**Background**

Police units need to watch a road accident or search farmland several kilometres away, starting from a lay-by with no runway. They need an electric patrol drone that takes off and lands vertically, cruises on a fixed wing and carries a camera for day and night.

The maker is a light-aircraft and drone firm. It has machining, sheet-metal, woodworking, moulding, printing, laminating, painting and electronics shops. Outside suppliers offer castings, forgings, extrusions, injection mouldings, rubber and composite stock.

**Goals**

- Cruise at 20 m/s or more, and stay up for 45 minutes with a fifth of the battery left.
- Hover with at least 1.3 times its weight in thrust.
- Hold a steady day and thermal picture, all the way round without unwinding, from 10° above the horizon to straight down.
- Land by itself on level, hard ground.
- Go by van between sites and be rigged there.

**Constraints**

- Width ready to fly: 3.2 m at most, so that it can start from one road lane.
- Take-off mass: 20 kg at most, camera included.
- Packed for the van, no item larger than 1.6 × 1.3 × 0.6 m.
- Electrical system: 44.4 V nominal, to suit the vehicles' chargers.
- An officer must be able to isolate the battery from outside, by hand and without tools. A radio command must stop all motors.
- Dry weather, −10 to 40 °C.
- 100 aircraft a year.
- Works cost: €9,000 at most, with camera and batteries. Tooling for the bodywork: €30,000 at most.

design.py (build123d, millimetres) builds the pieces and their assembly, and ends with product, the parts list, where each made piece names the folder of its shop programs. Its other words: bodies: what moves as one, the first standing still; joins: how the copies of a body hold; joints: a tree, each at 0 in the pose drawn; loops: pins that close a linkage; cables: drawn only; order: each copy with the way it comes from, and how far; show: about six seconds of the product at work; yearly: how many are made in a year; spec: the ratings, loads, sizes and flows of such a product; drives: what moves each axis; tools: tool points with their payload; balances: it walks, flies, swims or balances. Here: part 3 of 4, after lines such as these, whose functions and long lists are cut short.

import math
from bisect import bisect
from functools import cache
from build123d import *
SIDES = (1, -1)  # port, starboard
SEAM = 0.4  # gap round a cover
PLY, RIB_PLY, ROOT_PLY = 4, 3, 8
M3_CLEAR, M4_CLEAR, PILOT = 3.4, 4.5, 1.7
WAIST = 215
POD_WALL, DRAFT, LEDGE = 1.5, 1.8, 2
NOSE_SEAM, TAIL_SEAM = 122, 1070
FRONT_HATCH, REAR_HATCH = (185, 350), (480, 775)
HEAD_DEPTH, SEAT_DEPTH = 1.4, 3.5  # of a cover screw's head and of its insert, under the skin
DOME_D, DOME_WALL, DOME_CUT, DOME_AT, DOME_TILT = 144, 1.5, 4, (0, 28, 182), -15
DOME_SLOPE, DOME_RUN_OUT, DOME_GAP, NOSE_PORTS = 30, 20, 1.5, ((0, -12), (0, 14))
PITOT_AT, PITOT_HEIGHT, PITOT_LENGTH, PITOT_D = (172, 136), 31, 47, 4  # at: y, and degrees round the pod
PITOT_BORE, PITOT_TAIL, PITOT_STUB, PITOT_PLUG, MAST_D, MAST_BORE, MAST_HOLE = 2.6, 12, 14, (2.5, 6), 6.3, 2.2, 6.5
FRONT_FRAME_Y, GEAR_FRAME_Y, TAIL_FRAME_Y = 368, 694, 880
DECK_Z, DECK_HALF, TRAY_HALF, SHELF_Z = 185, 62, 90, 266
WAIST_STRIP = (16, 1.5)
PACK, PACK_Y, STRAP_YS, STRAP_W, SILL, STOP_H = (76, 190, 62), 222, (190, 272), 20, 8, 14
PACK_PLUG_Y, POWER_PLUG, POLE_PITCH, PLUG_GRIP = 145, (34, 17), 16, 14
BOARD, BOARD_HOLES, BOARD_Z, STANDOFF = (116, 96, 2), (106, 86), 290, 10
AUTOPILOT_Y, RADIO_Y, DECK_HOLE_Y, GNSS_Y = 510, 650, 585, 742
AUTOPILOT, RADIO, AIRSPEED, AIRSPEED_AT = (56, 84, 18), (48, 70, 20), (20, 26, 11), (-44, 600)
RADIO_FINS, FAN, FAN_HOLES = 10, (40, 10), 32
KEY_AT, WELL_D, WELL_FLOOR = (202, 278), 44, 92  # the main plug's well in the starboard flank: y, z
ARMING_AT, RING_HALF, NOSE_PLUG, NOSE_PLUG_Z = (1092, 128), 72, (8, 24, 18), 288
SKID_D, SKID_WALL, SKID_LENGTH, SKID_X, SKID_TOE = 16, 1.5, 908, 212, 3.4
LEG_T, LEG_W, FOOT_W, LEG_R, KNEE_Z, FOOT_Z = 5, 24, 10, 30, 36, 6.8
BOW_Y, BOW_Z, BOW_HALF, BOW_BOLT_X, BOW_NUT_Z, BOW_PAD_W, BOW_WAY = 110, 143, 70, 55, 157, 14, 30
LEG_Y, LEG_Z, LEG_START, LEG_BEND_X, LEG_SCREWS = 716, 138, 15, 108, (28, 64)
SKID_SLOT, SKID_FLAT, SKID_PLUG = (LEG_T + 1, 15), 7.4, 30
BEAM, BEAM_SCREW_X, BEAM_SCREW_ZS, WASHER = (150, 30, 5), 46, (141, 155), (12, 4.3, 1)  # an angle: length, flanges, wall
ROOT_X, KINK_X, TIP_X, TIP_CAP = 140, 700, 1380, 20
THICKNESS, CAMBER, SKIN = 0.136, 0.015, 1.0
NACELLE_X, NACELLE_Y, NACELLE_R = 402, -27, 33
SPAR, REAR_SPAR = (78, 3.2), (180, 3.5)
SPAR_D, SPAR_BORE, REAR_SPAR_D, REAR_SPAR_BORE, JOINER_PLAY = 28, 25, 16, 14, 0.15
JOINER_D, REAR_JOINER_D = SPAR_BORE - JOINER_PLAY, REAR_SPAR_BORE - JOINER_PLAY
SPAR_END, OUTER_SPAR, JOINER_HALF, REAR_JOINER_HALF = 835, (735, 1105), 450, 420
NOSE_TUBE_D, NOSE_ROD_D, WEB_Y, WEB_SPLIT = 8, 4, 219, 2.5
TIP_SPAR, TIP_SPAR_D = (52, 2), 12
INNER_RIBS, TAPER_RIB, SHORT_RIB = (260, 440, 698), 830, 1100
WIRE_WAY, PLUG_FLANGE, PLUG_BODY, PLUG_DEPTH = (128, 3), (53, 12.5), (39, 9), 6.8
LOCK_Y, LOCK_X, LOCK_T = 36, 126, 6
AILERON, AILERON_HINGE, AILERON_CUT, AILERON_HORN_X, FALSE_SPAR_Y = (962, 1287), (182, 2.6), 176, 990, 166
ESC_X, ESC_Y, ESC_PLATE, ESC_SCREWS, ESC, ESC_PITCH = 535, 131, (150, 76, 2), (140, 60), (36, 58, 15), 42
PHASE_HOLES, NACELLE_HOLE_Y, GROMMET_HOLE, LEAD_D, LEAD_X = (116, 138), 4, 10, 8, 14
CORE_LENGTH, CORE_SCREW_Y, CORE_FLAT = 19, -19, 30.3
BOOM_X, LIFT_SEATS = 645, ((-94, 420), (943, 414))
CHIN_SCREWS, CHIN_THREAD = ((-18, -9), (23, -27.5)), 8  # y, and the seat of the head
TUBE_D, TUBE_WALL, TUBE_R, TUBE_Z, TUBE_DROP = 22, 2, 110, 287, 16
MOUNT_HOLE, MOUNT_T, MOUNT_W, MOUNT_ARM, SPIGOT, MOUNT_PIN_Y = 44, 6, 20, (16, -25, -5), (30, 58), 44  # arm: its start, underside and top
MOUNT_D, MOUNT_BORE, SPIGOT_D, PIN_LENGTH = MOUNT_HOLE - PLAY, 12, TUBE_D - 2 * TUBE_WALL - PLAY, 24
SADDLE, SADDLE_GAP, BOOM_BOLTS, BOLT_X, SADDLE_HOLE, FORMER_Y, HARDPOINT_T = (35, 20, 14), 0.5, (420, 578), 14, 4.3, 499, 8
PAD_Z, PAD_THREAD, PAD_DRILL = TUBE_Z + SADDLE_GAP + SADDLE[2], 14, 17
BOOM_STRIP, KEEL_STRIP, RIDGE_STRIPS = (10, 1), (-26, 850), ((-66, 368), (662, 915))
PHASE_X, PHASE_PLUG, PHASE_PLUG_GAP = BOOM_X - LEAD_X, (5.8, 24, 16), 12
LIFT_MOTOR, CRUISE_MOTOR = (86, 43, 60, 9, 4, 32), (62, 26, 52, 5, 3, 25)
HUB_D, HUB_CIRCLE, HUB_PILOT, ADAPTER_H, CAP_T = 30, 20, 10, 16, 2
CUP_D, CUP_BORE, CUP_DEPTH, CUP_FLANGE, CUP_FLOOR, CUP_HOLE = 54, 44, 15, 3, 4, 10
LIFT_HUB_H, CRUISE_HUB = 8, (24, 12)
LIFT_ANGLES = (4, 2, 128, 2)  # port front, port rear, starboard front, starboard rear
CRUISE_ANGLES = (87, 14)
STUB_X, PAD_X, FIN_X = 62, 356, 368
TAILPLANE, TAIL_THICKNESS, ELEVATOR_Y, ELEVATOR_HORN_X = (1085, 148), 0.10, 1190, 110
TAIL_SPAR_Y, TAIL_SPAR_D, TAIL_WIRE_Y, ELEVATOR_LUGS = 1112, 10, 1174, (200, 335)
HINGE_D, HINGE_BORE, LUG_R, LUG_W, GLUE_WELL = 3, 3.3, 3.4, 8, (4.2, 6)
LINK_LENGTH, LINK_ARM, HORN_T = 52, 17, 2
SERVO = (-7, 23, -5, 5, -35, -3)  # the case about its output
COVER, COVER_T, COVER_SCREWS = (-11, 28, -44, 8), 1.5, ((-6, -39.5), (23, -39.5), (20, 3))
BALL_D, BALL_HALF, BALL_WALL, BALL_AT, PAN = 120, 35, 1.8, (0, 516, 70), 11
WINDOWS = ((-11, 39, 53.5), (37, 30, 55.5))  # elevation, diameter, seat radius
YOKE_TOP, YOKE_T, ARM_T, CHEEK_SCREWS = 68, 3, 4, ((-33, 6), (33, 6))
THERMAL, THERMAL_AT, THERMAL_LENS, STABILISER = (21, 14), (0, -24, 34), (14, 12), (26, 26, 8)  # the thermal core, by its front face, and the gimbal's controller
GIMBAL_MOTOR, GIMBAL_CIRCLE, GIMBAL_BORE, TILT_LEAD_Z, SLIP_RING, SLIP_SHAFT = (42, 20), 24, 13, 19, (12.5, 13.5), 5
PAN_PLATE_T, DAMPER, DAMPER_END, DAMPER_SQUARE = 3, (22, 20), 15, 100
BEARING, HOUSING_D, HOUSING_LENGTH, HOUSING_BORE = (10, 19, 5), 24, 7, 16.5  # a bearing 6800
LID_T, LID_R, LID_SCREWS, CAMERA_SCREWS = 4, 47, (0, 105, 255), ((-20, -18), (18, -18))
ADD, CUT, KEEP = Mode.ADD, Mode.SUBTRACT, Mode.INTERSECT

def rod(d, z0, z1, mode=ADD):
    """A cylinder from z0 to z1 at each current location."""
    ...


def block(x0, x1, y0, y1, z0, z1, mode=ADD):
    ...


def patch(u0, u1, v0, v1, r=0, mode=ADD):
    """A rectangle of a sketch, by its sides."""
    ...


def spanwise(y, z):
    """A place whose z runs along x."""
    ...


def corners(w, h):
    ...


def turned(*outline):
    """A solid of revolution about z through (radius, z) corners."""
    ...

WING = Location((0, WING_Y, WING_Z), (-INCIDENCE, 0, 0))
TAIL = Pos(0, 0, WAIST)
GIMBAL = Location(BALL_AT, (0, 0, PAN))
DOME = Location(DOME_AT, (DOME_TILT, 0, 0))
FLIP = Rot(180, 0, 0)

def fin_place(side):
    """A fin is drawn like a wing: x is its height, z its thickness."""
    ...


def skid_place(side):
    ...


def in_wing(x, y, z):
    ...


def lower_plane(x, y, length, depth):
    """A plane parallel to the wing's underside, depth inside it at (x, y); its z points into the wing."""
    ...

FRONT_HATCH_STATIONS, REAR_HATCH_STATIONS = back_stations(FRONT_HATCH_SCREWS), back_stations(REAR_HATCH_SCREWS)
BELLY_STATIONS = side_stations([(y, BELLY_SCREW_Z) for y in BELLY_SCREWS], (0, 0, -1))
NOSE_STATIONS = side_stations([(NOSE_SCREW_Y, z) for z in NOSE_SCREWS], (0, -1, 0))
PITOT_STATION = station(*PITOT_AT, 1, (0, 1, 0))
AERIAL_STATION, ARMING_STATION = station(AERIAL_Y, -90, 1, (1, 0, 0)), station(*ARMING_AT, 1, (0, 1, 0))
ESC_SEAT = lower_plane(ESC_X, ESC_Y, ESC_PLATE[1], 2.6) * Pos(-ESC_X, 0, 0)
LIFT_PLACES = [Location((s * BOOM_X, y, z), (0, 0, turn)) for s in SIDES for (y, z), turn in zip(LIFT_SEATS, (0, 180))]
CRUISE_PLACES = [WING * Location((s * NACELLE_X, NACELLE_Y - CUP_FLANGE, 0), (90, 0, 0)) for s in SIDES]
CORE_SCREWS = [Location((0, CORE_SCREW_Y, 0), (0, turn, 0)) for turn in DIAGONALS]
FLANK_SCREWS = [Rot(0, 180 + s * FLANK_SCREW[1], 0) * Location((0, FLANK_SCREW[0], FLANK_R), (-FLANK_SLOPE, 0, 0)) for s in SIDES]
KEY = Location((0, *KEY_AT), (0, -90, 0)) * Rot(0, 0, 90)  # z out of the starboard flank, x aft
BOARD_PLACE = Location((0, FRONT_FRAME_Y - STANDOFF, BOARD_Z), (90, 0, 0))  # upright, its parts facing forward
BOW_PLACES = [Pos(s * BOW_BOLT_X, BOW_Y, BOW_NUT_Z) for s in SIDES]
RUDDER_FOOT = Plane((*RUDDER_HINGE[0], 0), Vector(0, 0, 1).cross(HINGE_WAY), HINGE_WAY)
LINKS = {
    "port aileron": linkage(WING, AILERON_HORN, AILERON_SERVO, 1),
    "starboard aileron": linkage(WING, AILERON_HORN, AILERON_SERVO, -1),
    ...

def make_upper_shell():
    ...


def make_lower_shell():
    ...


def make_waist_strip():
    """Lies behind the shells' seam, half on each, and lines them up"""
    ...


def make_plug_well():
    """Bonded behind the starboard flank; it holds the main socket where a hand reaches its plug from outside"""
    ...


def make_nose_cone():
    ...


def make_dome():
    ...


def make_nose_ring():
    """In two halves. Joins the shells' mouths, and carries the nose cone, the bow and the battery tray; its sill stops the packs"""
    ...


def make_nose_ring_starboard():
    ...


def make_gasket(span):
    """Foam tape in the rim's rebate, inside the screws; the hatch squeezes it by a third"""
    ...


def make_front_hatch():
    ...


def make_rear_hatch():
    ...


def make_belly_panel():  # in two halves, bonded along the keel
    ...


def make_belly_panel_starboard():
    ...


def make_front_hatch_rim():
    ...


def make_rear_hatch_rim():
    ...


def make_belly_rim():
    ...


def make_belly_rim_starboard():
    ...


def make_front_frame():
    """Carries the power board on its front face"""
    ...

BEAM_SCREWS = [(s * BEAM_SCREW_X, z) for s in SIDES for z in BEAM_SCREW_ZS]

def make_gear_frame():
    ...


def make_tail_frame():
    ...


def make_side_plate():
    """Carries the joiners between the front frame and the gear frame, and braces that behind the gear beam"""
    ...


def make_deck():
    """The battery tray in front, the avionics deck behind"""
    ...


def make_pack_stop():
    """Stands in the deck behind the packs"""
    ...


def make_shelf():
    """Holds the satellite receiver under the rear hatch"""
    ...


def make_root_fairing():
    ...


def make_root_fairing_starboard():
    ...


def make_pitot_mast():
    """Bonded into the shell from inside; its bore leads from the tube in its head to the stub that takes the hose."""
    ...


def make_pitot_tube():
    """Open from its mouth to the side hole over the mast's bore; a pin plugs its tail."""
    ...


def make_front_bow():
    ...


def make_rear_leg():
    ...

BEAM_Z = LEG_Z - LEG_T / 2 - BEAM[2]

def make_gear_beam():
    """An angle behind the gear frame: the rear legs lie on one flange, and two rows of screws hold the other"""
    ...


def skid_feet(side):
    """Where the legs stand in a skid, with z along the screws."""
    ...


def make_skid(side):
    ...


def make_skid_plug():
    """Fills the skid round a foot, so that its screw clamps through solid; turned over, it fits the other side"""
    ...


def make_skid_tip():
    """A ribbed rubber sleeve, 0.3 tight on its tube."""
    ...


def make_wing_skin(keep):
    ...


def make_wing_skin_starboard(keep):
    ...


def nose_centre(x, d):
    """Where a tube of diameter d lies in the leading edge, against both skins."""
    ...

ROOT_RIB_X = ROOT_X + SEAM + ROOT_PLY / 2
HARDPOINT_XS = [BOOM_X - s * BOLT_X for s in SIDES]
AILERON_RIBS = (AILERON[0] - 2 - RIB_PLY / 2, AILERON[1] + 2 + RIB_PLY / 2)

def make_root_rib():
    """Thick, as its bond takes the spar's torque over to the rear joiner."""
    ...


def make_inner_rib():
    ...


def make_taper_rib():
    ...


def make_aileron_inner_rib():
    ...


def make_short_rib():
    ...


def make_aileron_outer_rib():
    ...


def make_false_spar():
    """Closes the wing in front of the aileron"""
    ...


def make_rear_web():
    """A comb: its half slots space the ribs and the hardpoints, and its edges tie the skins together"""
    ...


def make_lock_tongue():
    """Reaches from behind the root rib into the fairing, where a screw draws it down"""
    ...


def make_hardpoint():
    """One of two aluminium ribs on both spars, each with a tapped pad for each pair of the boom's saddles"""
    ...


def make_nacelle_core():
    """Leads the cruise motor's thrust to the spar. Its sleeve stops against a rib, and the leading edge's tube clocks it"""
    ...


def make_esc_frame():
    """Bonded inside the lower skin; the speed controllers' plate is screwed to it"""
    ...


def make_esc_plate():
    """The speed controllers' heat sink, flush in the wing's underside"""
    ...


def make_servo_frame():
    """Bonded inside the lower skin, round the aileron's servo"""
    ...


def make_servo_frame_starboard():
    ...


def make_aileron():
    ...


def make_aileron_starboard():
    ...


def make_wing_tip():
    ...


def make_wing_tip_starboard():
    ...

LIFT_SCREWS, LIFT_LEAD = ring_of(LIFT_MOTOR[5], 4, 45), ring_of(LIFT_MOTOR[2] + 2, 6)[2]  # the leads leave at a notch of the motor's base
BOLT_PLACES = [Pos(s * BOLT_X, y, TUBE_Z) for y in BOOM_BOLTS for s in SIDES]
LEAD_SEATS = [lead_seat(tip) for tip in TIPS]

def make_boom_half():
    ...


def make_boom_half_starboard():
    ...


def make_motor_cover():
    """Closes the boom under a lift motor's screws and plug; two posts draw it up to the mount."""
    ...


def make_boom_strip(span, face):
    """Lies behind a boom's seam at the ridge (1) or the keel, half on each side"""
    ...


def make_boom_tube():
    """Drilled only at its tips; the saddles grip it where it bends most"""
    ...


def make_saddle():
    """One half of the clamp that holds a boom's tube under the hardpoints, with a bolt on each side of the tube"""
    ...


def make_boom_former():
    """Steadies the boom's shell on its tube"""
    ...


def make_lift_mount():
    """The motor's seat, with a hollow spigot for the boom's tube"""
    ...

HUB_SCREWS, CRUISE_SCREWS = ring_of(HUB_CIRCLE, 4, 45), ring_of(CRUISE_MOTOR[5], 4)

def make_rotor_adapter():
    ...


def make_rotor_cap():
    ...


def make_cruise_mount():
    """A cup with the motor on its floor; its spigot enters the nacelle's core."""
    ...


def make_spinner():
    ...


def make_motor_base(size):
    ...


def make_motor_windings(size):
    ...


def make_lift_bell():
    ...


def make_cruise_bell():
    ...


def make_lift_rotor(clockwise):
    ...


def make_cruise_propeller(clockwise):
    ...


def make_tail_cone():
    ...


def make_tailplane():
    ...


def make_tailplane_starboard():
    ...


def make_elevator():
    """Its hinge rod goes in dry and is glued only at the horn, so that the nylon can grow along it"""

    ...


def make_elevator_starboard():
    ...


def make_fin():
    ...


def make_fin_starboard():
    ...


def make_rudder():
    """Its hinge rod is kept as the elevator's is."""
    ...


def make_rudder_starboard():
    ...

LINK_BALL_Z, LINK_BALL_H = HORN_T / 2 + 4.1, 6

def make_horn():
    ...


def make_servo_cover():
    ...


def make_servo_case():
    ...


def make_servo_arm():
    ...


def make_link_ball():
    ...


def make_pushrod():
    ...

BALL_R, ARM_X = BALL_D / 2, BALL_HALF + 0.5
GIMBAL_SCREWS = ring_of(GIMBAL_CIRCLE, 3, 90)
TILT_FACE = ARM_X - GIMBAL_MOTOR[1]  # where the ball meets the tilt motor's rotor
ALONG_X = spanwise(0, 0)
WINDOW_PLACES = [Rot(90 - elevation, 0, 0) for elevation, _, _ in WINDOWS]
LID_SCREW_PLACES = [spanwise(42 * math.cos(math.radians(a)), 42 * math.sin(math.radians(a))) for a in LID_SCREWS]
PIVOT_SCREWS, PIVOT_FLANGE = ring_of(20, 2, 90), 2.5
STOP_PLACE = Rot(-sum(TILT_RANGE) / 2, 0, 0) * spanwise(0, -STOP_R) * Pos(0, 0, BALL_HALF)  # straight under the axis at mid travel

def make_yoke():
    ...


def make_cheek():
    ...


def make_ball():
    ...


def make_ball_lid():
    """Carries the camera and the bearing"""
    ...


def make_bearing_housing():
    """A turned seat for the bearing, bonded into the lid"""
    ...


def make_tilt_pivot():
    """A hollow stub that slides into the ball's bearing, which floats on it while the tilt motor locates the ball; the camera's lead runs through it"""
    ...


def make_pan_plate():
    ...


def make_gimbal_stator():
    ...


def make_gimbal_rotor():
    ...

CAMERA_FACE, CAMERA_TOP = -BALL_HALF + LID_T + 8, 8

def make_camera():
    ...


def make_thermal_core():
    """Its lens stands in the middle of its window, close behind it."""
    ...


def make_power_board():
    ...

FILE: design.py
def make_unit(width, length, height, r=3, sockets=0):
    """A cased unit that stands on z = 0, with a row of keyed sockets in each end."""
    with BuildPart() as unit:
        with BuildSketch():
            RectangleRounded(width, length, r)
        extrude(amount=height)
        chamfer(unit.edges().group_by(Axis.Z)[-1], 1)
        if sockets:
            with Locations((0, 0, height / 2)), GridLocations(12, length, sockets, 2):
                Box(9, 8, 4.5, mode=CUT)
    return unit.part


def make_battery_pack():
    """Its shrouded socket lies in its top, near the nose."""
    with BuildPart() as pack:
        add(make_unit(*PACK, 5))
        with Locations((0, PACK_PLUG_Y - PACK_Y, PACK[2])):
            Box(POWER_PLUG[0] - 3, POWER_PLUG[1] - 3, 2 * PLUG_GRIP + 0.4, mode=CUT)
    return pack.part


def make_radio():
    """Its case is finned on top, with four tapped posts for the fan."""
    top = RADIO[2] + RADIO_FINS
    with BuildPart() as radio:
        add(make_unit(*RADIO, sockets=3))
        with Locations((0, 0, RADIO[2] + RADIO_FINS / 2 - 0.5)), GridLocations(4, 1, 11, 1):
            Box(1.2, RADIO[1] - 6, RADIO_FINS - 1)
        with Locations(*corners(FAN_HOLES, FAN_HOLES)):
            rod(6, RADIO[2], top)
            rod(3, top - 8, top, CUT)
    return radio.part


def make_fan():
    size, high = FAN
    with BuildPart() as fan:
        with BuildSketch():
            RectangleRounded(size, size, 3)
            Circle(size / 2 - 1, mode=CUT)
            with Locations(*corners(FAN_HOLES, FAN_HOLES)):
                Circle(M3_CLEAR / 2, mode=CUT)
        extrude(amount=high)
        rod(20, 0, high - 0.5)
        with Locations((0, 0, 0.75)), PolarLocations(0, 2, angular_range=180):
            Box(size - 1, 2, 1.5)
        with PolarLocations(13.5, 7), Locations(Location((0, 0, 5.5), (40, 0, 0))):
            Box(9, 8, 0.8)
    return fan.part


def make_strap():
    w, h = PACK[0], PACK[2]
    with BuildPart() as strap:
        with BuildSketch(Plane.XZ):
            patch(-w - 1.5, w + 1.5, -PLY - 1.5, h + 1.5, 2)
            patch(-w, w, -PLY, h, mode=CUT)
        extrude(amount=STRAP_W / 2, both=True)
    return strap.part


def make_gnss():
    with BuildPart() as puck:
        rod(54, 0, 15)
        fillet(puck.edges().group_by(Axis.Z)[-1], 5)
    return puck.part


def make_nose_camera():
    with BuildPart() as camera:
        block(-16, 16, -26, 28, 0, 20)
        with Locations(*NOSE_PORTS):
            rod(14, -5, 0)
    return camera.part


def make_aerial():
    with BuildPart() as aerial:
        add(turned((0, -9), (3.1, -9), (3.1, 0), (4.5, 0), (4.5, 6), (3.5, 14), (2, 16), (0, 16)))
    return aerial.part


def make_arming_button():
    with BuildPart() as button:
        add(turned((0, -16), (5, -16), (6, -14), (6, 0), (7.5, 0), (7, 2), (4.5, 2), (4.5, 4), (0, 4.5)))
    return button.part


def make_main_socket():
    """The female half, with its anti-spark resistor; its mouth is on z = 0."""
    with BuildPart() as socket:
        add(Pos(0, 0, -28) * make_unit(*POWER_PLUG, 28, 2))
        Box(POWER_PLUG[0] - 3, POWER_PLUG[1] - 3, 2 * PLUG_GRIP + 0.4, mode=CUT)
    return socket.part


def make_power_plug(bridged):
    """The male half; its sprung contacts grip. Bridged, it has a loop to pull it by."""
    with BuildPart() as plug:
        add(make_unit(*POWER_PLUG, 18, 2))
        block(1.5 - POWER_PLUG[0] / 2, POWER_PLUG[0] / 2 - 1.5, 1.48 - POWER_PLUG[1] / 2, POWER_PLUG[1] / 2 - 1.48, -PLUG_GRIP, 0)
        if bridged:
            with BuildSketch(Plane.XZ):
                patch(-15, 15, 10, 42, 10)
                patch(-11, 11, 18, 38, 6, CUT)
            extrude(amount=3, both=True)
    return plug.part


def make_phase_plug():
    with BuildPart() as plug:
        with BuildSketch(Plane.XZ):
            SlotOverall(PHASE_PLUG[2], PHASE_PLUG[0], rotation=90)
        extrude(amount=PHASE_PLUG[1] / 2, both=True)
    return plug.part


def make_wing_plug(socket):
    """A D-sub of shell size B: its flange behind x = 0, its mating half in front."""
    with BuildPart() as plug:
        block(-1, 0, -PLUG_FLANGE[0] / 2, PLUG_FLANGE[0] / 2, -PLUG_FLANGE[1] / 2, PLUG_FLANGE[1] / 2)
        block(-8, 6, -PLUG_BODY[0] / 2, PLUG_BODY[0] / 2, -PLUG_BODY[1] / 2, PLUG_BODY[1] / 2)
        if socket:
            block(0, 6, -PLUG_BODY[0] / 2 - 0.9, PLUG_BODY[0] / 2 + 0.9, -PLUG_BODY[1] / 2 - 0.9, PLUG_BODY[1] / 2 + 0.9)
            block(0, 6, -PLUG_BODY[0] / 2 - 0.2, PLUG_BODY[0] / 2 + 0.2, -PLUG_BODY[1] / 2 - 0.2, PLUG_BODY[1] / 2 + 0.2, CUT)
    return plug.part


# ---------------------------------------------------------------- standard parts


@cache
def make_tube(d, bore, length):
    """Tube, rod, washer, ring or window, from z = 0 up."""
    with BuildPart() as tube:
        rod(d, 0, length)
        if bore:
            rod(bore, 0, length, CUT)
    return tube.part


def make_joiner(d, bore, half):
    """Ground to slide in its spar, with a lead-in at each end."""
    lead_in = min(1, (d - bore) / 4)
    return turned((bore / 2, -half), (d / 2 - lead_in, -half), (d / 2, 4 - half), (d / 2, half - 4), (d / 2 - lead_in, half), (bore / 2, half))


@cache
def make_screw(d, length, button=False):
    """ISO 4762, or ISO 7380."""
    head, high = (1.9 * d, 0.55 * d) if button else ({2: 3.8, 3: 5.5, 4: 7}[d], d)
    key = {2: 1.5, 3: 2.5, 4: 3}[d] - 0.5 * button
    crown = ((head / 2, 0.15 * high), (0.42 * head, 0.6 * high), (0.26 * head, high)) if button else ((head / 2, 0.9 * high), (0.45 * head, high))
    with BuildPart() as screw:
        add(turned((0, -length), (0.38 * d, -length), (d / 2, 0.12 * d - length), (d / 2, 0), (head / 2, 0), *crown, (0, high)))
        with BuildSketch(Plane.XY.offset(high)):
            RegularPolygon(key / 2, 6, major_radius=False)
        extrude(amount=-0.6 * high, mode=CUT)
    return screw.part


@cache
def make_tapping_screw():
    with BuildPart() as screw:
        add(turned((0, -6.5), (0.2, -6.5), (1.1, -4.74), (1.1, 0), (2.1, 0), (2.1, 1.06), (1.4, 1.83), (0, 1.83)))
        with Locations((0, 0, 1.83)), PolarLocations(0, 2, angular_range=180):
            Box(2.2, 0.5, 2, mode=CUT)
    return screw.part


def make_hexagon(flats, height, bore, collar=0):
    """A standoff, or with a collar a lock nut."""
    with BuildPart() as part:
        with BuildSketch():
            RegularPolygon(flats / 2, 6, major_radius=False, rotation=0 if collar else 30)
        extrude(amount=height)
        if collar:
            rod(flats - 0.4, height, height + collar)
        rod(bore, 0, height + collar, CUT)
    return part.part


@cache
def make_insert():
    with BuildPart() as insert:
        rod(4, -4, 0)
        rod(3, -4, 0, CUT)
    return insert.part


def make_damper():
    """A hollow silicone ball between two studs, as it hangs. The four tune the gimbal to 13 Hz, and let it ride up 12 if the ball meets the ground."""
    (d, high), end = DAMPER, DAMPER_END / 2
    with BuildPart() as damper:
        with BuildSketch(Plane.XZ):
            with BuildLine():
                ThreePointArc((end - 1, 2), (d / 2, high / 2), (end - 1, high - 2))
                Polyline((end - 1, high - 2), (end, high - 2), (end, high), (0, high), (0, 0), (end, 0), (end, 2), (end - 1, 2))
            make_face()
        revolve(axis=Axis.Z)
        rod(4, -10, high + 10)
    return damper.part


def make_grommet():
    """For a hole of 10 in a skin; the skin's outer face lies on z = 0."""
    with BuildPart() as grommet:
        rod(13, 0, 2)
        rod(13, -SKIN - 2, -SKIN)
        fillet(grommet.edges(), 0.8)
        rod(GROMMET_HOLE, -SKIN, 0)
        rod(LEAD_D, -4, 3, CUT)
    return grommet.part


def make_slip_ring_case():
    """Hangs by its collar in the pan plate, and reaches down the motor's hollow shaft"""
    r, length = SLIP_RING[0] / 2, SLIP_RING[1]
    return turned((0, 1.5), (r + 1.5, 1.5), (r + 1.5, 0), (r, 0), (r, -length), (SLIP_SHAFT / 2 + 0.05, -length), (SLIP_SHAFT / 2 + 0.05, 8 - length), (0, 8 - length))


def make_spring_pin():
    with BuildPart() as pin:
        rod(4, -PIN_LENGTH, 0)
        chamfer(pin.edges().filter_by(GeomType.CIRCLE), 0.75, 0.4)
        rod(2.4, -PIN_LENGTH, 0, CUT)
        block(-0.24, 0.24, -3, 0, -PIN_LENGTH, 0, CUT)
    return pin.part


# ---------------------------------------------------------------- assembly

OVER, ABOUT = Rot(0, 180, 0), Rot(0, 0, 180)
COVER_STATIONS = [Location(p.offset(HEAD_DEPTH)) for p in NOSE_STATIONS] + [Location(p) for p in FRONT_HATCH_STATIONS + REAR_HATCH_STATIONS + BELLY_STATIONS]
NOSE_PLUG_PLACE = Pos(RING_HALF - NOSE_PLUG[0] / 2, NOSE_SEAM, NOSE_PLUG_Z - NOSE_PLUG[2] / 2)
BOARD_PLACES = [BOARD_PLACE * p for p in corners(*BOARD_HOLES)]
BEAM_PLACES = [Location((x, GEAR_FRAME_Y, z), (90, 0, 0)) for x, z in BEAM_SCREWS]
PACK_PLUGS = [Pos(s * PACK[0] / 2, PACK_PLUG_Y, DECK_Z + PACK[2]) for s in SIDES]
SOCKET_MOUTH = KEY * Pos(0, 0, WELL_FLOOR + 2)
FAN_PLACE = Pos(0, RADIO_Y, DECK_Z + RADIO[2] + RADIO_FINS)
PITOT = Location(PITOT_STATION) * Pos(0, 0, PITOT_HEIGHT)
STABILISER_AT = (-7, 4, CAMERA_TOP)
PAN_PLATE = Pos(0, BALL_AT[1], BALL_AT[2] + YOKE_TOP + GIMBAL_MOTOR[1])
DAMPER_PLACES = [PAN_PLATE * p for p in corners(DAMPER_SQUARE, DAMPER_SQUARE)]
TILT = GIMBAL * ALONG_X
PAN_MOTOR, TILT_MOTOR, PIVOT_PLACE = PAN_PLATE * OVER, TILT * Pos(0, 0, ARM_X) * OVER, TILT * Pos(0, 0, -ARM_X - ARM_T - PIVOT_FLANGE)
CHEEK_PLACES = (GIMBAL, GIMBAL * ABOUT)
ESC_PLACES = [WING * Pos(s * ESC_X, 0, 0) * ESC_SEAT for s in SIDES]
GROMMET_SEATS = [(PHASE_X, lower_plane(0, y, GROMMET_HOLE, 0)) for y in PHASE_HOLES] + [(NACELLE_X, Location((0, NACELLE_HOLE_Y, 0.5 - NACELLE_R), (4, 0, 0)))]
PHASE_RUN = PHASE_PLUG_GAP + PHASE_PLUG[1] / 2
MOTOR_PLUGS = [p * Pos(-LEAD_X, LIFT_LEAD.position.Y + PHASE_RUN, -TUBE_DROP) for p in LIFT_PLACES]
BOOM_PLUGS = [Pos(s * PHASE_X, in_wing(0, y, 8).Y - way * PHASE_RUN, TUBE_Z) for s in SIDES for y, way in zip(PHASE_HOLES, SIDES)]
ROTOR_PLACES = [p * Rot(0, 0, turn) for p, turn in zip(LIFT_PLACES, LIFT_ANGLES)]
PROPELLER_PLACES = [p * Rot(0, 0, turn) for p, turn in zip(CRUISE_PLACES, CRUISE_ANGLES)]
HUB_Z = LIFT_MOTOR[1] + ADAPTER_H
WASHER_Z, WASHER_T = CRUISE_MOTOR[1] + CRUISE_HUB[1], 1.6
HORN_PLACES = [horn * (FLIP if hand < 0 else Pos()) for horn, _, hand in LINKS.values()]
ARM_PLACES = [horn * Pos(-LINK_LENGTH, 0, 0) * (ABOUT if hand < 0 else Pos()) for horn, _, hand in LINKS.values()]
LINK_ENDS = [horn * Pos(x, hand * LINK_ARM, 0) for horn, _, hand in LINKS.values() for x in (-LINK_LENGTH, 0)]


def wing_station(x, side):
    return WING * Pos(side * x, 0, 0)


def span_tube(place, at, d, bore, x0, x1):
    return place * spanwise(*at) * Pos(0, 0, min(x0, x1)) * make_tube(d, bore, abs(x1 - x0))


def nose_rod(side):
    """Along the swept leading edge, from the kink to the tip."""
    start, end = (Vector(side * x, *nose_centre(x, NOSE_ROD_D)) for x in (KINK_X + 0.5, TIP_X - 9))
    return WING * Location(Plane(start, z_dir=end - start)) * make_tube(NOSE_ROD_D, 2.5, round((end - start).length))


if __name__ == "__main__":
    # fmt: off
    assembly = Compound(children=[
        Pos() * make_deck(),  # Deck-1
        Pos() * make_front_frame(),  # Front frame-1
        Pos() * make_gear_frame(),  # Gear frame-1
        Pos() * make_tail_frame(),  # Tail frame-1
        *[Pos(s * (DECK_HALF + PLY / 2), 0, 0) * make_side_plate() for s in SIDES],  # Side plate
        Pos() * make_shelf(),  # Shelf-1
        Pos() * make_pack_stop(),  # Pack stop-1
        Pos() * make_nose_ring(),  # Port nose ring-1
        Pos() * make_nose_ring_starboard(),  # Starboard nose ring-1
        Pos() * make_lower_shell(),  # Lower shell-1
        Pos() * make_upper_shell(),  # Upper shell-1
        *[Location((0, 0, WAIST), (0, 90 - 90 * s, 0)) * make_waist_strip() for s in SIDES],  # Waist strip
        Pos() * make_plug_well(),  # Plug well-1
        Pos() * make_belly_rim(),  # Port belly rim-1
        Pos() * make_belly_rim_starboard(),  # Starboard belly rim-1
        Pos() * make_front_hatch_rim(),  # Front hatch rim-1
        Pos() * make_rear_hatch_rim(),  # Rear hatch rim-1
        Pos() * make_gasket(FRONT_HATCH),  # Front gasket-1
        Pos() * make_gasket(REAR_HATCH),  # Rear gasket-1
        Pos() * make_nose_cone(),  # Nose cone-1
        Pos() * make_front_hatch(),  # Front hatch-1
        Pos() * make_rear_hatch(),  # Rear hatch-1

        Pos() * make_belly_panel(),  # Port belly panel-1
        Pos() * make_belly_panel_starboard(),  # Starboard belly panel-1
        *[p * Pos(0, 0, -SEAT_DEPTH) * make_insert() for p in COVER_STATIONS],  # Insert
        *[p * Pos(0, 0, -HEAD_DEPTH) * make_screw(3, 6, True) for p in COVER_STATIONS],  # Cover screw
        DOME * make_dome(),  # Dome-1
        DOME * Pos(0, 0, POD_WALL - DOME_CUT) * make_nose_camera(),  # Nose camera-1
        NOSE_PLUG_PLACE * make_unit(*NOSE_PLUG, 1),  # Nose connector-1
        Location(PITOT_STATION) * make_pitot_mast(),  # Pitot mast-1
        PITOT * make_pitot_tube(),  # Pitot tube-1
        PITOT * spanwise(0, 0) * Pos(0, 0, PITOT_TAIL - PITOT_PLUG[1]) * make_tube(PITOT_PLUG[0], 0, PITOT_PLUG[1]),  # Pitot plug-1
        Pos() * make_root_fairing(),  # Port root fairing-1
        Pos() * make_root_fairing_starboard(),  # Starboard root fairing-1
        WING * spanwise(*SPAR) * make_joiner(JOINER_D, 21, JOINER_HALF),  # Joiner-1
        WING * spanwise(*REAR_SPAR) * make_joiner(REAR_JOINER_D, 12, REAR_JOINER_HALF),  # Rear joiner-1

        *[Pos(s * PACK[0] / 2, PACK_Y, DECK_Z) * make_battery_pack() for s in SIDES],  # Battery pack
        *[p * make_power_plug(False) for p in PACK_PLUGS],  # Pack plug
        *[Pos(0, y, DECK_Z) * make_strap() for y in STRAP_YS],  # Battery strap
        SOCKET_MOUTH * make_main_socket(),  # Main socket-1
        SOCKET_MOUTH * make_power_plug(True),  # Main plug-1
        BOARD_PLACE * make_power_board(),  # Power board-1
        *[p * Pos(0, 0, -STANDOFF) * make_hexagon(5.5, STANDOFF, 3) for p in BOARD_PLACES],  # Standoff
        *[p * Pos(0, 0, BOARD[2]) * make_screw(3, 6, True) for p in BOARD_PLACES],  # Board screw
        *[p * Pos(0, 0, -STANDOFF - PLY) * FLIP * make_screw(3, 8, True) for p in BOARD_PLACES],  # Standoff screw
        Pos(0, AUTOPILOT_Y, DECK_Z) * make_unit(*AUTOPILOT, sockets=4),  # Autopilot-1
        Pos(0, RADIO_Y, DECK_Z) * make_radio(),  # Radio-1
        FAN_PLACE * make_fan(),  # Radio fan-1
        *[FAN_PLACE * at * Pos(0, 0, FAN[1]) * make_screw(3, 16, True) for at in corners(FAN_HOLES, FAN_HOLES)],  # Fan screw
        Pos(*AIRSPEED_AT, DECK_Z) * make_unit(*AIRSPEED, sockets=1),  # Airspeed sensor-1
        Pos(0, GNSS_Y, SHELF_Z) * make_gnss(),  # Satellite receiver-1
        Location(ARMING_STATION) * Pos(0, 0, 0.4) * make_arming_button(),  # Arming button-1
        Location(AERIAL_STATION) * Pos(0, 0, 0.4) * make_aerial(),  # Aerial-1

        Pos(0, BOW_Y, 0) * make_front_bow(),  # Front bow-1
        *[Pos(s * BOW_BOLT_X, BOW_Y, BOW_Z - LEG_T / 2) * FLIP * make_screw(4, 25) for s in SIDES],  # Bow bolt
        *[p * make_tube(*WASHER) for p in BOW_PLACES],  # Bow washer
        *[p * Pos(0, 0, WASHER[2]) * make_hexagon(7, 3.2, 4, 1.8) for p in BOW_PLACES],  # Bow nut
        Pos(0, GEAR_FRAME_Y + PLY, BEAM_Z) * make_gear_beam(),  # Gear beam-1
        *[p * make_tube(*WASHER) for p in BEAM_PLACES],  # Beam washer
        *[p * Pos(0, 0, WASHER[2]) * make_screw(4, 10, True) for p in BEAM_PLACES],  # Beam screw
        *[Pos(0, LEG_Y, 0) * turn * make_rear_leg() for turn in (Pos(), ABOUT)],  # Rear leg
        *[Pos(s * x, LEG_Y, LEG_Z + LEG_T / 2) * make_screw(4, 12) for s in SIDES for x in LEG_SCREWS],  # Leg screw
        skid_place(1) * make_skid(1),  # Port skid-1
        skid_place(-1) * make_skid(-1),  # Starboard skid-1
        *[skid_place(s) * Location((0, y, 0), (turn, 0, 0)) * make_skid_tip() for s in SIDES for y, turn in ((0, -90), (SKID_LENGTH, 90))],  # Skid tip
        *[skid_place(s) * Location(foot.position, (0, 90 - 90 * s, 0)) * make_skid_plug() for s in SIDES for foot in skid_feet(s)],  # Skid plug
        *[skid_place(s) * foot * Pos(0, 0, SKID_FLAT) * make_screw(3, 10, True) for s in SIDES for foot in skid_feet(s)],  # Skid screw

        WING * make_wing_skin(Keep.TOP),  # Port upper skin-1
        WING * make_wing_skin(Keep.BOTTOM),  # Port lower skin-1
        WING * make_wing_skin_starboard(Keep.TOP),  # Starboard upper skin-1
        WING * make_wing_skin_starboard(Keep.BOTTOM),  # Starboard lower skin-1
        *[span_tube(WING, SPAR, SPAR_D, SPAR_BORE, s * (ROOT_X + SEAM), s * SPAR_END) for s in SIDES],  # Spar
        *[span_tube(WING, SPAR, JOINER_D, 23, s * OUTER_SPAR[0], s * OUTER_SPAR[1]) for s in SIDES],  # Outer spar
        *[span_tube(WING, REAR_SPAR, REAR_SPAR_D, REAR_SPAR_BORE, s * (ROOT_X + SEAM), s * SPAR_END) for s in SIDES],  # Rear spar
        *[span_tube(WING, nose_centre(KINK_X, NOSE_TUBE_D), NOSE_TUBE_D, 7, s * (ROOT_X + SEAM), s * (KINK_X - 0.5)) for s in SIDES],  # Nose tube
        *[nose_rod(s) for s in SIDES],  # Outer nose tube
        *[span_tube(WING, TIP_SPAR, TIP_SPAR_D, 10, s * (AILERON_RIBS[0] - 5), s * (AILERON_RIBS[1] + 5)) for s in SIDES],  # Tip spar
        *[wing_station(ROOT_RIB_X, s) * make_root_rib() for s in SIDES],  # Root rib
        *[wing_station(x, s) * make_inner_rib() for s in SIDES for x in INNER_RIBS],  # Inner rib
        *[wing_station(TAPER_RIB, s) * make_taper_rib() for s in SIDES],  # Taper rib
        *[wing_station(AILERON_RIBS[0], s) * make_aileron_inner_rib() for s in SIDES],  # Inner hinge rib
        *[wing_station(SHORT_RIB, s) * make_short_rib() for s in SIDES],  # Short rib
        *[wing_station(AILERON_RIBS[1], s) * make_aileron_outer_rib() for s in SIDES],  # Outer hinge rib
        *[WING * turn * make_false_spar() for turn in (Pos(), Pos(0, 2 * FALSE_SPAR_Y + RIB_PLY, 0) * ABOUT)],  # False spar
        *[WING * turn * make_rear_web() for turn in (Pos(), Pos(0, 2 * WEB_Y + RIB_PLY, 0) * ABOUT)],  # Rear web
        *[wing_station(LOCK_X, s) * Location((0, LOCK_Y, 0), (0, 0, 90 - 90 * s)) * make_lock_tongue() for s in SIDES],  # Lock tongue
        *[wing_station(LOCK_X, s) * Pos(0, LOCK_Y, -LOCK_T / 2 - 6) * FLIP * make_screw(4, 12) for s in SIDES],  # Lock screw
        *[wing_station(ROOT_X + SEAM - 1, s) * Location((0, *WIRE_WAY), (0, 0, 90 + 90 * s)) * make_wing_plug(False) for s in SIDES],  # Wing plug
        *[wing_station(ROOT_X - PLUG_DEPTH, s) * Location((0, *WIRE_WAY), (0, 0, 90 - 90 * s)) * make_wing_plug(True) for s in SIDES],  # Wing socket
        *[Pos(s * x, 0, 0) * make_hardpoint() for s in SIDES for x in HARDPOINT_XS],  # Hardpoint
        *[wing_station(NACELLE_X, s) * make_nacelle_core() for s in SIDES],  # Nacelle core
        *[wing_station(NACELLE_X, s) * at * make_tapping_screw() for s in SIDES for at in FLANK_SCREWS],  # Flank screw
        *[wing_station(ESC_X, s) * make_esc_frame() for s in SIDES],  # Controller frame
        *[p * make_esc_plate() for p in ESC_PLACES],  # Controller plate
        *[p * Pos(s * k * ESC_PITCH, 0, 0) * make_unit(*ESC) for s, p in zip(SIDES, ESC_PLACES) for k in (-1, 0, 1)],  # Speed controller
        *[p * at * Pos(0, 0, -ESC_PLATE[2]) * FLIP * make_tapping_screw() for p in ESC_PLACES for at in corners(*ESC_SCREWS)],  # Plate screw
        *[wing_station(x, s) * seat * FLIP * make_grommet() for s in SIDES for x, seat in GROMMET_SEATS],  # Grommet
        WING * make_servo_frame(),  # Port servo frame-1
        WING * make_servo_frame_starboard(),  # Starboard servo frame-1
        WING * make_aileron(),  # Port aileron-1
        WING * make_aileron_starboard(),  # Starboard aileron-1
        *[span_tube(WING, AILERON_HINGE, HINGE_D, 0, s * (AILERON_RIBS[0] - 3), s * (AILERON_RIBS[1] + 3)) for s in SIDES],  # Aileron rod
        WING * make_wing_tip(),  # Port wing tip-1
        WING * make_wing_tip_starboard(),  # Starboard wing tip-1

        *[Pos(s * BOOM_X, 0, 0) * make_boom_half() for s in SIDES],  # Boom port half
        *[Pos(s * BOOM_X, 0, 0) * make_boom_half_starboard() for s in SIDES],  # Boom starboard half
        *[Pos(s * BOOM_X, 0, 0) * make_boom_strip(KEEL_STRIP, -1) for s in SIDES],  # Keel strip
        *[Pos(s * BOOM_X, 0, 0) * make_boom_strip(RIDGE_STRIPS[0], 1) for s in SIDES],  # Front ridge strip
        *[Pos(s * BOOM_X, 0, 0) * make_boom_strip(RIDGE_STRIPS[1], 1) for s in SIDES],  # Rear ridge strip
        *[Pos(s * BOOM_X, 0, 0) * seat * make_grommet() for s in SIDES for seat in LEAD_SEATS],  # Boom grommet
        *[p * make_motor_cover() for p in LIFT_PLACES],  # Motor cover
        *[p * Pos(0, y, seat) * FLIP * make_screw(3, 8, True) for p in LIFT_PLACES for y, seat in CHIN_SCREWS],  # Motor cover screw
        *[p * make_phase_plug() for p in MOTOR_PLUGS + BOOM_PLUGS],  # Phase plug
        *[Pos(s * BOOM_X, 0, 0) * make_boom_tube() for s in SIDES],  # Boom tube
        *[Pos(s * BOOM_X, 0, 0) * make_boom_former() for s in SIDES],  # Boom former
        *[Pos(s * BOOM_X, y, TUBE_Z) * turn * make_saddle() for s in SIDES for y in BOOM_BOLTS for turn in (Pos(), FLIP)],  # Saddle
        *[Pos(s * BOOM_X, 0, TUBE_Z - PAD_Z) * at * FLIP * make_screw(4, 40, True) for s in SIDES for at in BOLT_PLACES],  # Boom bolt
        *[p * make_lift_mount() for p in LIFT_PLACES],  # Lift mount
        *[p * Pos(0, MOUNT_PIN_Y, PIN_LENGTH / 2 - TUBE_DROP) * make_spring_pin() for p in LIFT_PLACES],  # Spring pin
        *[p * make_motor_base(LIFT_MOTOR) for p in LIFT_PLACES],  # Lift motor base
        *[p * make_motor_windings(LIFT_MOTOR) for p in LIFT_PLACES],  # Lift motor windings
        *[p * at * Pos(0, 0, -MOUNT_T) * FLIP * make_screw(4, 12) for p in LIFT_PLACES for at in LIFT_SCREWS],  # Lift motor screw
        *[p * make_lift_bell() for p in ROTOR_PLACES],  # Lift motor bell
        *[p * Pos(0, 0, LIFT_MOTOR[1]) * make_rotor_adapter() for p in ROTOR_PLACES],  # Rotor adapter
        *[p * Pos(0, 0, HUB_Z) * make_lift_rotor(True) for p in ROTOR_PLACES[::3]],  # Clockwise rotor
        *[p * Pos(0, 0, HUB_Z) * make_lift_rotor(False) for p in ROTOR_PLACES[1:3]],  # Anticlockwise rotor
        *[p * Pos(0, 0, HUB_Z + LIFT_HUB_H) * make_rotor_cap() for p in ROTOR_PLACES],  # Rotor cap
        *[p * at * Pos(0, 0, HUB_Z + LIFT_HUB_H + CAP_T) * make_screw(3, 30) for p in ROTOR_PLACES for at in HUB_SCREWS],  # Hub screw

        *[p * make_cruise_mount() for p in CRUISE_PLACES],  # Cruise mount
        *[wing_station(NACELLE_X, s) * at * Pos(0, 0, CORE_FLAT) * make_screw(3, 8, True) for s in SIDES for at in CORE_SCREWS],  # Nacelle screw
        CRUISE_PLACES[0] * make_motor_base(CRUISE_MOTOR),  # Port cruise motor base-1
        CRUISE_PLACES[1] * make_motor_base(CRUISE_MOTOR),  # Starboard cruise motor base-1
        CRUISE_PLACES[0] * make_motor_windings(CRUISE_MOTOR),  # Port cruise motor windings-1
        CRUISE_PLACES[1] * make_motor_windings(CRUISE_MOTOR),  # Starboard cruise motor windings-1
        *[p * at * Pos(0, 0, -CUP_FLOOR) * FLIP * make_screw(3, 8) for p in CRUISE_PLACES for at in CRUISE_SCREWS],  # Cruise motor screw
        PROPELLER_PLACES[0] * make_cruise_bell(),  # Port cruise motor bell-1
        PROPELLER_PLACES[1] * make_cruise_bell(),  # Starboard cruise motor bell-1
        PROPELLER_PLACES[0] * Pos(0, 0, CRUISE_MOTOR[1]) * make_cruise_propeller(False),  # Port propeller-1
        PROPELLER_PLACES[1] * Pos(0, 0, CRUISE_MOTOR[1]) * make_cruise_propeller(True),  # Starboard propeller-1
        *[p * Pos(0, 0, WASHER_Z) * make_tube(16, 8.4, WASHER_T) for p in PROPELLER_PLACES],  # Propeller washer
        PROPELLER_PLACES[0] * Pos(0, 0, WASHER_Z + WASHER_T) * make_spinner(),  # Port spinner-1
        PROPELLER_PLACES[1] * Pos(0, 0, WASHER_Z + WASHER_T) * make_spinner(),  # Starboard spinner-1

        Pos() * make_tail_cone(),  # Tail cone-1
        span_tube(TAIL, (TAIL_SPAR_Y, 0), TAIL_SPAR_D, 8, -FIN_X - 5, FIN_X + 5),  # Tail spar-1
        TAIL * make_tailplane(),  # Port tailplane-1
        TAIL * make_tailplane_starboard(),  # Starboard tailplane-1
        TAIL * make_elevator(),  # Port elevator-1
        TAIL * make_elevator_starboard(),  # Starboard elevator-1
        *[span_tube(TAIL, (ELEVATOR_Y, 0), HINGE_D, 0, s * (STUB_X - 12), s * (PAD_X - 2)) for s in SIDES],  # Elevator rod
        fin_place(1) * make_fin(),  # Port fin-1
        fin_place(-1) * make_fin_starboard(),  # Starboard fin-1
        fin_place(1) * make_rudder(),  # Port rudder-1
        fin_place(-1) * make_rudder_starboard(),  # Starboard rudder-1
        *[fin_place(s) * Location(RUDDER_FOOT) * Pos(0, 0, 6) * make_tube(HINGE_D, 0, 190) for s in SIDES],  # Rudder rod

        *[servo * make_servo_case() for _, servo, _ in LINKS.values()],  # Servo
        *[servo * Pos(0, hand * (SERVO[3] + COVER_T / 2), 0) * make_servo_cover() for _, servo, hand in LINKS.values()],  # Servo cover
        *[servo * Location((x, hand * (SERVO[3] + COVER_T), z), (-90 * hand, 0, 0)) * make_tapping_screw() for _, servo, hand in LINKS.values() for x, z in COVER_SCREWS],  # Servo screw
        *[p * make_servo_arm() for p in ARM_PLACES],  # Servo arm
        *[p * make_horn() for p in HORN_PLACES],  # Horn
        *[p * make_pushrod() for p in LINK_ENDS[::2]],  # Pushrod
        *[p * make_link_ball() for p in LINK_ENDS],  # Link ball
        *[p * Pos(0, 0, HORN_T / 2 + LINK_BALL_H) * make_screw(2, 8) for p in LINK_ENDS],  # Link screw

        PAN_PLATE * make_pan_plate(),  # Pan plate-1
        PAN_PLATE * Pos(0, 0, PAN_PLATE_T) * make_slip_ring_case(),  # Slip ring case-1
        GIMBAL * Pos(0, 0, YOKE_TOP + 3) * make_tube(SLIP_SHAFT, 0, 14),  # Slip ring rotor-1
        *[p * Pos(0, 0, PAN_PLATE_T) * make_damper() for p in DAMPER_PLACES],  # Damper
        *[p * turn * make_hexagon(7, 3.2, 4, 1.8) for turn in (FLIP, Pos(0, 0, PAN_PLATE_T + DAMPER[1] + PLY)) for p in DAMPER_PLACES],  # Damper nut
        *[p * make_gimbal_stator() for p in (PAN_MOTOR, TILT_MOTOR)],  # Gimbal stator
        *[p * make_gimbal_rotor() for p in (PAN_PLATE * Rot(0, 0, PAN) * OVER, TILT_MOTOR)],  # Gimbal rotor
        *[p * at * make_screw(3, 8) for p in (PAN_PLATE * Pos(0, 0, PAN_PLATE_T), GIMBAL * Pos(0, 0, YOKE_TOP - YOKE_T) * OVER, TILT * Pos(0, 0, ARM_X + ARM_T), TILT * Pos(0, 0, TILT_FACE - 3) * OVER) for at in GIMBAL_SCREWS],  # Gimbal screw
        GIMBAL * make_yoke(),  # Yoke-1
        *[p * make_cheek() for p in CHEEK_PLACES],  # Cheek
        *[p * spanwise(y, z) * Pos(0, 0, ARM_X + 8.5) * make_tapping_screw() for p in CHEEK_PLACES for y, z in CHEEK_SCREWS],  # Cheek screw
        PIVOT_PLACE * make_tilt_pivot(),  # Tilt pivot-1
        PIVOT_PLACE * Pos(0, 0, -0.5) * make_tube(6.9, 5, 13.5),  # Cable bush-1
        *[PIVOT_PLACE * at * FLIP * make_tapping_screw() for at in PIVOT_SCREWS],  # Pivot screw
        TILT * Pos(0, 0, -BALL_HALF) * make_tube(12.9, BEARING[0], BEARING[2]),  # Bearing inner ring-1
        TILT * Pos(0, 0, -BALL_HALF) * make_tube(BEARING[1], 13, BEARING[2]),  # Bearing outer ring-1
        TILT * Pos(0, 0, -BALL_HALF) * make_bearing_housing(),  # Bearing housing-1
        GIMBAL * make_ball(),  # Ball-1
        GIMBAL * STOP_PLACE * make_insert(),  # Stop insert-1
        GIMBAL * STOP_PLACE * make_screw(3, 8),  # Stop screw-1
        GIMBAL * make_ball_lid(),  # Ball lid-1
        *[GIMBAL * at * Pos(0, 0, 2 - BALL_HALF) * FLIP * make_tapping_screw() for at in LID_SCREW_PLACES],  # Lid screw
        GIMBAL * make_camera(),  # Camera-1
        GIMBAL * Pos(THERMAL_AT) * make_thermal_core(),  # Thermal core-1
        GIMBAL * Pos(STABILISER_AT) * make_unit(*STABILISER, 2, 1),  # Gimbal controller-1
        *[GIMBAL * spanwise(y, z) * Pos(0, 0, CAMERA_FACE - 4) * FLIP * make_screw(3, 8) for y, z in CAMERA_SCREWS],  # Camera screw
        GIMBAL * WINDOW_PLACES[0] * Pos(0, 0, WINDOWS[0][2]) * make_tube(WINDOWS[0][1], 0, 2),  # Day window-1
        GIMBAL * WINDOW_PLACES[1] * Pos(0, 0, WINDOWS[1][2]) * make_tube(WINDOWS[1][1], 0, 2),  # Thermal window-1
    ])
    # fmt: on


# ---------------------------------------------------------------- product

WHITE, DARK, CARBON, BLACK = "#f1efec paint", "#3a3b40 paint", "#1b1c1f plastic", "black plastic"
BLACK_METAL, ALUMINIUM = "#17181b paint", "aluminium 6061-T6"
UP, DOWN, FORE, AFT, PORT, STARBOARD = (0, 0, 1), (0, 0, -1), (0, -1, 0), (0, 1, 0), (1, 0, 0), (-1, 0, 0)
HANDS = {1: "Port", -1: "Starboard"}
ROTORS = ("port front rotor", "port rear rotor", "starboard front rotor", "starboard rear rotor")
PROPELLERS = ("port propeller", "starboard propeller")
ROTOR_BLADES = ("Clockwise rotor-1", "Anticlockwise rotor-1", "Anticlockwise rotor-2", "Clockwise rotor-2")
# For each linkage: the surface that carries the horn, what holds the servo, and the throw.
CONTROLS = {
    "port aileron": ("Port aileron-1", "Port servo frame-1", 20),
    "starboard aileron": ("Starboard aileron-1", "Starboard servo frame-1", 20),
    "port rudder": ("Port rudder-1", "Port fin-1", 25),
    "starboard rudder": ("Starboard rudder-1", "Starboard fin-1", 25),
    "elevator": ("Port elevator-1", "Port tailplane-1", 25),
    "starboard elevator": ("Starboard elevator-1", "Starboard tailplane-1", 25),
}


def xyz(v):
    return [round(c, 4) for c in (v.position if isinstance(v, Location) else v)]


def axis_of(place, way=UP):
    return (place * Pos(way)).position - place.position


def copies(name, first, last=None):
    return [f"{name}-{k}" for k in range(first, (last or first) + 1)]


def batch(name, k, size):
    """The kth set of copies, counted from 1."""
    return copies(name, (k - 1) * size + 1, k * size)


def made(material, finish, *names):
    return {name: {"folder": name.lower().replace(" ", "_"), "material": material, "finish": finish} for name in names}


def standard(name, *pieces):
    return {piece: {"bought": name} for piece in pieces}


def bought(name, material, finish, grams, threads=()):
    return {"bought": name, "material": material, "finish": finish, "grams": grams} | ({"threads": list(threads)} if threads else {})


def thread(d, place, z0, z1, male=False):
    pitch = {2: 0.4, 3: 0.5, 4: 0.7, 8: 1.25}[d]
    return {"male": male, "d": d, "pitch": pitch, "from": xyz(place * Pos(0, 0, z0)), "to": xyz(place * Pos(0, 0, z1))}


def carbon(name, grams):
    return bought(f"carbon fibre {name}", "carbon fibre", CARBON, grams)


def strip(size, grams):
    return bought(f"ABS strip {size[0]} x {size[1]}, cut to length and bent as it is laid", "ABS", "white plastic", grams) | {"flexible": True}


LIFT_UNIT = "brushless outrunner motor 86 x 43, 100 rpm/V, 12S, 26 A peak"
CRUISE_UNIT = "brushless outrunner motor 62 x 26, 220 rpm/V, 12S, 26 A peak, M8 {}-hand shaft"
GIMBAL_UNIT = "gimbal motor 42 x 20, 12 V, with encoder, driver and hollow shaft"
SERVO_UNIT = "digital wing servo 30 x 10 x 32, steel gears, 7.4 V, 1.05 N m"
LINK_UNIT = "pushrod M2 with two ball links, 52 between centres"
PLUG_UNIT = "D-sub 9W4 {}, shell B, four 40 A contacts"
POWER_UNIT = "keyed two-pole anti-spark {}, 10 mm contacts, 180 A, 380 A peak"
SLIP_UNIT = "capsule slip ring 12.5 x 13.5, six ways of 2 A"

PIECES = {
    **made("ABS", WHITE, "Nose cone", "Upper shell", "Lower shell", "Port upper skin", "Port lower skin", "Starboard upper skin", "Starboard lower skin", "Boom port half", "Boom starboard half"),
    **made("acrylic", "clear", "Dome"),
    **made("PA12", WHITE, "Front hatch", "Rear hatch", "Plug well", "Motor cover", "Port root fairing", "Starboard root fairing", "Tail cone", "Yoke", "Cheek", "Ball"),
    **made("PA12", WHITE, *[f"{hand} {name}" for hand in HANDS.values() for name in ("belly panel", "aileron", "wing tip", "tailplane", "elevator", "fin", "rudder")]),
    **made("PA12", "white plastic", "Front hatch rim", "Rear hatch rim", "Nacelle core", "Controller frame", "Ball lid", "Skid plug"),
    **made("PA12", "white plastic", *[f"{hand} {name}" for hand in HANDS.values() for name in ("nose ring", "belly rim", "servo frame")]),
    **made("plywood", "birch", "Deck", "Front frame", "Gear frame", "Tail frame", "Side plate", "Shelf", "Pack stop", "Boom former"),
    **made("plywood", "birch", "Root rib", "Inner rib", "Taper rib", "Inner hinge rib", "Short rib", "Outer hinge rib", "False spar", "Rear web"),
    **made("aluminium 7075-T6", DARK, "Front bow", "Rear leg"),
    **made(ALUMINIUM, DARK, "Port skid", "Starboard skid"),
    **made(ALUMINIUM, "#17181b anodised", "Rotor adapter", "Rotor cap", "Cruise mount", "Lift mount", "Horn"),
    **made(ALUMINIUM, WHITE, "Servo cover", "Pitot mast"),
    **made(ALUMINIUM, "aluminium", "Gear beam", "Lock tongue", "Hardpoint", "Controller plate", "Boom tube", "Saddle", "Pan plate", "Tilt pivot", "Bearing housing"),
    **made("stainless steel 304", "stainless steel", "Pitot tube"),
    **made("rubber EPDM", "#3a2422 rubber", "Skid tip"),
    **made("FR4", "green", "Power board"),
    **standard("INSERT M3x4", "Insert", "Stop insert"),
    **standard("ISO7380 M3x6", "Cover screw", "Board screw"),
    **standard("ISO7380 M3x8", "Standoff screw", "Nacelle screw", "Motor cover screw"),
    **standard("ISO7380 M3x10", "Skid screw"),
    **standard("ISO7380 M3x16", "Fan screw"),
    **standard("ISO7380 M4x10", "Beam screw"),
    **standard("ISO7380 M4x40", "Boom bolt"),
    **standard("ISO4762 M2x8", "Link screw"),
    **standard("ISO4762 M3x8", "Cruise motor screw", "Gimbal screw", "Camera screw", "Stop screw"),
    **standard("ISO4762 M3x30", "Hub screw"),
    **standard("ISO4762 M4x12", "Leg screw", "Lift motor screw", "Lock screw"),
    **standard("ISO4762 M4x25", "Bow bolt"),
    **standard("ISO2338 2.5x6", "Pitot plug"),
    **standard("ISO10511 M4", "Bow nut", "Damper nut"),
    **standard("ISO7089 M8", "Propeller washer"),
    **standard("TAPPING 2.2x6.5", "Plate screw", "Servo screw", "Cheek screw", "Pivot screw", "Lid screw", "Flank screw"),
    **standard("BEARING 6800", "Bearing inner ring", "Bearing outer ring"),
    "Arming button": bought("sealed arming button with lamp, 12 mm, 5 V", "ABS", "red plastic", 4),
    "Standoff": bought("hexagon standoff M3 x 10, female-female, 5.5 across flats, brass", "brass", "brass", 1.8, [thread(3, Pos(), z, STANDOFF / 2) for z in (0, STANDOFF)]),
    "Spring pin": bought("slotted spring pin ISO 8752 4 x 24, heavy duty, 11.24 kN", "spring steel", "blackened steel", 1.4),
    **dict.fromkeys(("Beam washer", "Bow washer"), bought("large washer ISO 7093 M4, 12 x 1", "steel", "zinc steel", 0.8)),
    "Damper": bought("hollow silicone gimbal damper 22 x 20, 1.2 N/mm, 12 mm travel, two studs M4 x 10", "silicone", "black rubber", 7, [thread(4, Pos(), 0, -10, True), thread(4, Pos(), DAMPER[1], DAMPER[1] + 10, True)]),
    "Joiner": carbon(f"joiner tube, ground to {JOINER_D} +0/-0.05, bore 21", 193),
    "Rear joiner": carbon(f"joiner tube, ground to {REAR_JOINER_D} +0/-0.05, bore 12", 49),
    "Spar": carbon("torque tube 28 x 25, half of its plies at 45 degrees, mandrel bore +0.05/0", 132),
    "Outer spar": carbon(f"tube, ground to {JOINER_D} +0/-0.05, bore 23", 40),
    "Rear spar": carbon("tube 16 x 14, mandrel bore +0.05/0", 50),
    "Nose tube": carbon("tube 8 x 7", 10),
    "Outer nose tube": carbon("tube 4 x 2.5", 8),
    "Tip spar": carbon("tube 12 x 10", 18),
    "Tail spar": carbon("tube 10 x 8", 33),
    "Aileron rod": carbon("rod 3", 3.7),
    "Elevator rod": carbon("rod 3", 3.3),
    "Rudder rod": carbon("rod 3", 2.2),
    "Waist strip": strip(WAIST_STRIP, 23),
    "Keel strip": strip(BOOM_STRIP, 10),
    "Front ridge strip": strip(BOOM_STRIP, 5),
    "Rear ridge strip": strip(BOOM_STRIP, 3),
    **{f"{end} gasket": bought("self-adhesive closed-cell EPDM foam tape 5 x 1.5, soft", "foam", "black rubber", grams) for end, grams in (("Front", 0.5), ("Rear", 0.8))},
    "Lift motor base": bought(LIFT_UNIT, "aluminium", BLACK_METAL, 60, [thread(4, at, 0, LIFT_MOTOR[3]) for at in LIFT_SCREWS]),
    "Lift motor windings": bought(LIFT_UNIT, "copper", "#4a2a1a paint", 220),
    "Lift motor bell": bought(LIFT_UNIT, "aluminium", BLACK_METAL, 130, [thread(3, at, LIFT_MOTOR[1], LIFT_MOTOR[1] - 7) for at in HUB_SCREWS]),
    "Clockwise rotor": bought("carbon propeller 28 x 9.2 inch, clockwise", "carbon fibre", CARBON, 90),
    "Anticlockwise rotor": bought("carbon propeller 28 x 9.2 inch, anticlockwise", "carbon fibre", CARBON, 90),
    "Port propeller": bought("carbon propeller 16 x 8 inch, anticlockwise", "carbon fibre", CARBON, 42),
    "Starboard propeller": bought("carbon propeller 16 x 8 inch, clockwise", "carbon fibre", CARBON, 42),

    "Speed controller": bought("brushless speed controller 12S, 60 A, its phase current limit set to 26 A", "aluminium", BLACK_METAL, 62),
    "Servo": bought(SERVO_UNIT, "aluminium", BLACK_METAL, 25),
    "Servo arm": bought(SERVO_UNIT, "aluminium", BLACK_METAL, 2, [thread(2, Pos(0, LINK_ARM), HORN_T / 2, -HORN_T / 2)]),
    "Pushrod": bought(LINK_UNIT, "stainless steel", BLACK, 2),
    "Link ball": bought(LINK_UNIT, "brass", "brass", 0.4),
    "Gimbal stator": bought(GIMBAL_UNIT, "aluminium", BLACK_METAL, 48, [thread(3, at, 0, 6) for at in GIMBAL_SCREWS]),
    "Gimbal rotor": bought(GIMBAL_UNIT, "aluminium", BLACK_METAL, 32, [thread(3, at, GIMBAL_MOTOR[1], GIMBAL_MOTOR[1] - 6) for at in GIMBAL_SCREWS]),
    "Camera": bought("camera block, 10 x zoom, with a video input for a thermal core, 12 V 5 W", "aluminium", BLACK, 170, [thread(3, spanwise(*at), CAMERA_FACE, CAMERA_FACE + 6) for at in CAMERA_SCREWS]),
    "Thermal core": bought("thermal camera core 21 x 21, 24 degree lens, 1 W", "aluminium", BLACK, 20),
    "Gimbal controller": bought("gimbal controller with three gyros, CAN bus, 12 V 0.5 W", "ABS", BLACK, 8),
    "Slip ring case": bought(SLIP_UNIT, "PA6", BLACK, 4),
    "Slip ring rotor": bought(SLIP_UNIT, "PA6", BLACK, 1),
    **dict.fromkeys(("Grommet", "Boom grommet"), bought("rubber grommet for a 10 mm hole, 10 x 8, 1 mm panel", "rubber", "black rubber", 0.4)),
    "Cable bush": bought("nylon cable bush 7 x 5 x 13.5", "PA6", "white plastic", 0.3),
    "Day window": bought("coated glass window 39 x 2", "glass", "#0c0d12 paint", 6),
    "Thermal window": bought("germanium window 30 x 2", "glass", "#0c0d12 paint", 7.5),
    "Nose camera": bought("downward camera with laser rangefinder, 5 V 2 W", "ABS", BLACK, 45),
    "Battery pack": bought("semi-solid lithium pack 6S 22.2 V 22 Ah, 5C, 10C peak, cells of 300 Wh/kg, with protection board, thermistor and shrouded socket", "lithium polymer", "#24324f plastic", 1900),
    "Battery strap": bought("hook-and-loop battery strap 20 x 500", "fabric", "black fabric", 10),
    "Main socket": bought(POWER_UNIT.format("socket"), "PA6", BLACK, 24),
    "Main plug": bought(POWER_UNIT.format("plug, bridged, with a pull loop"), "PA6", "red plastic", 28),
    "Pack plug": bought(POWER_UNIT.format("plug, angled"), "PA6", BLACK, 20),
    "Phase plug": bought("three 3.5 mm bullet connectors in sleeves, 40 A", "PVC", BLACK, 4),
    "Nose connector": bought("inline connector, 6 poles, keyed and latched", "PA6", BLACK, 3),
    "Wing plug": bought(PLUG_UNIT.format("plug"), "steel", "zinc steel", 14),
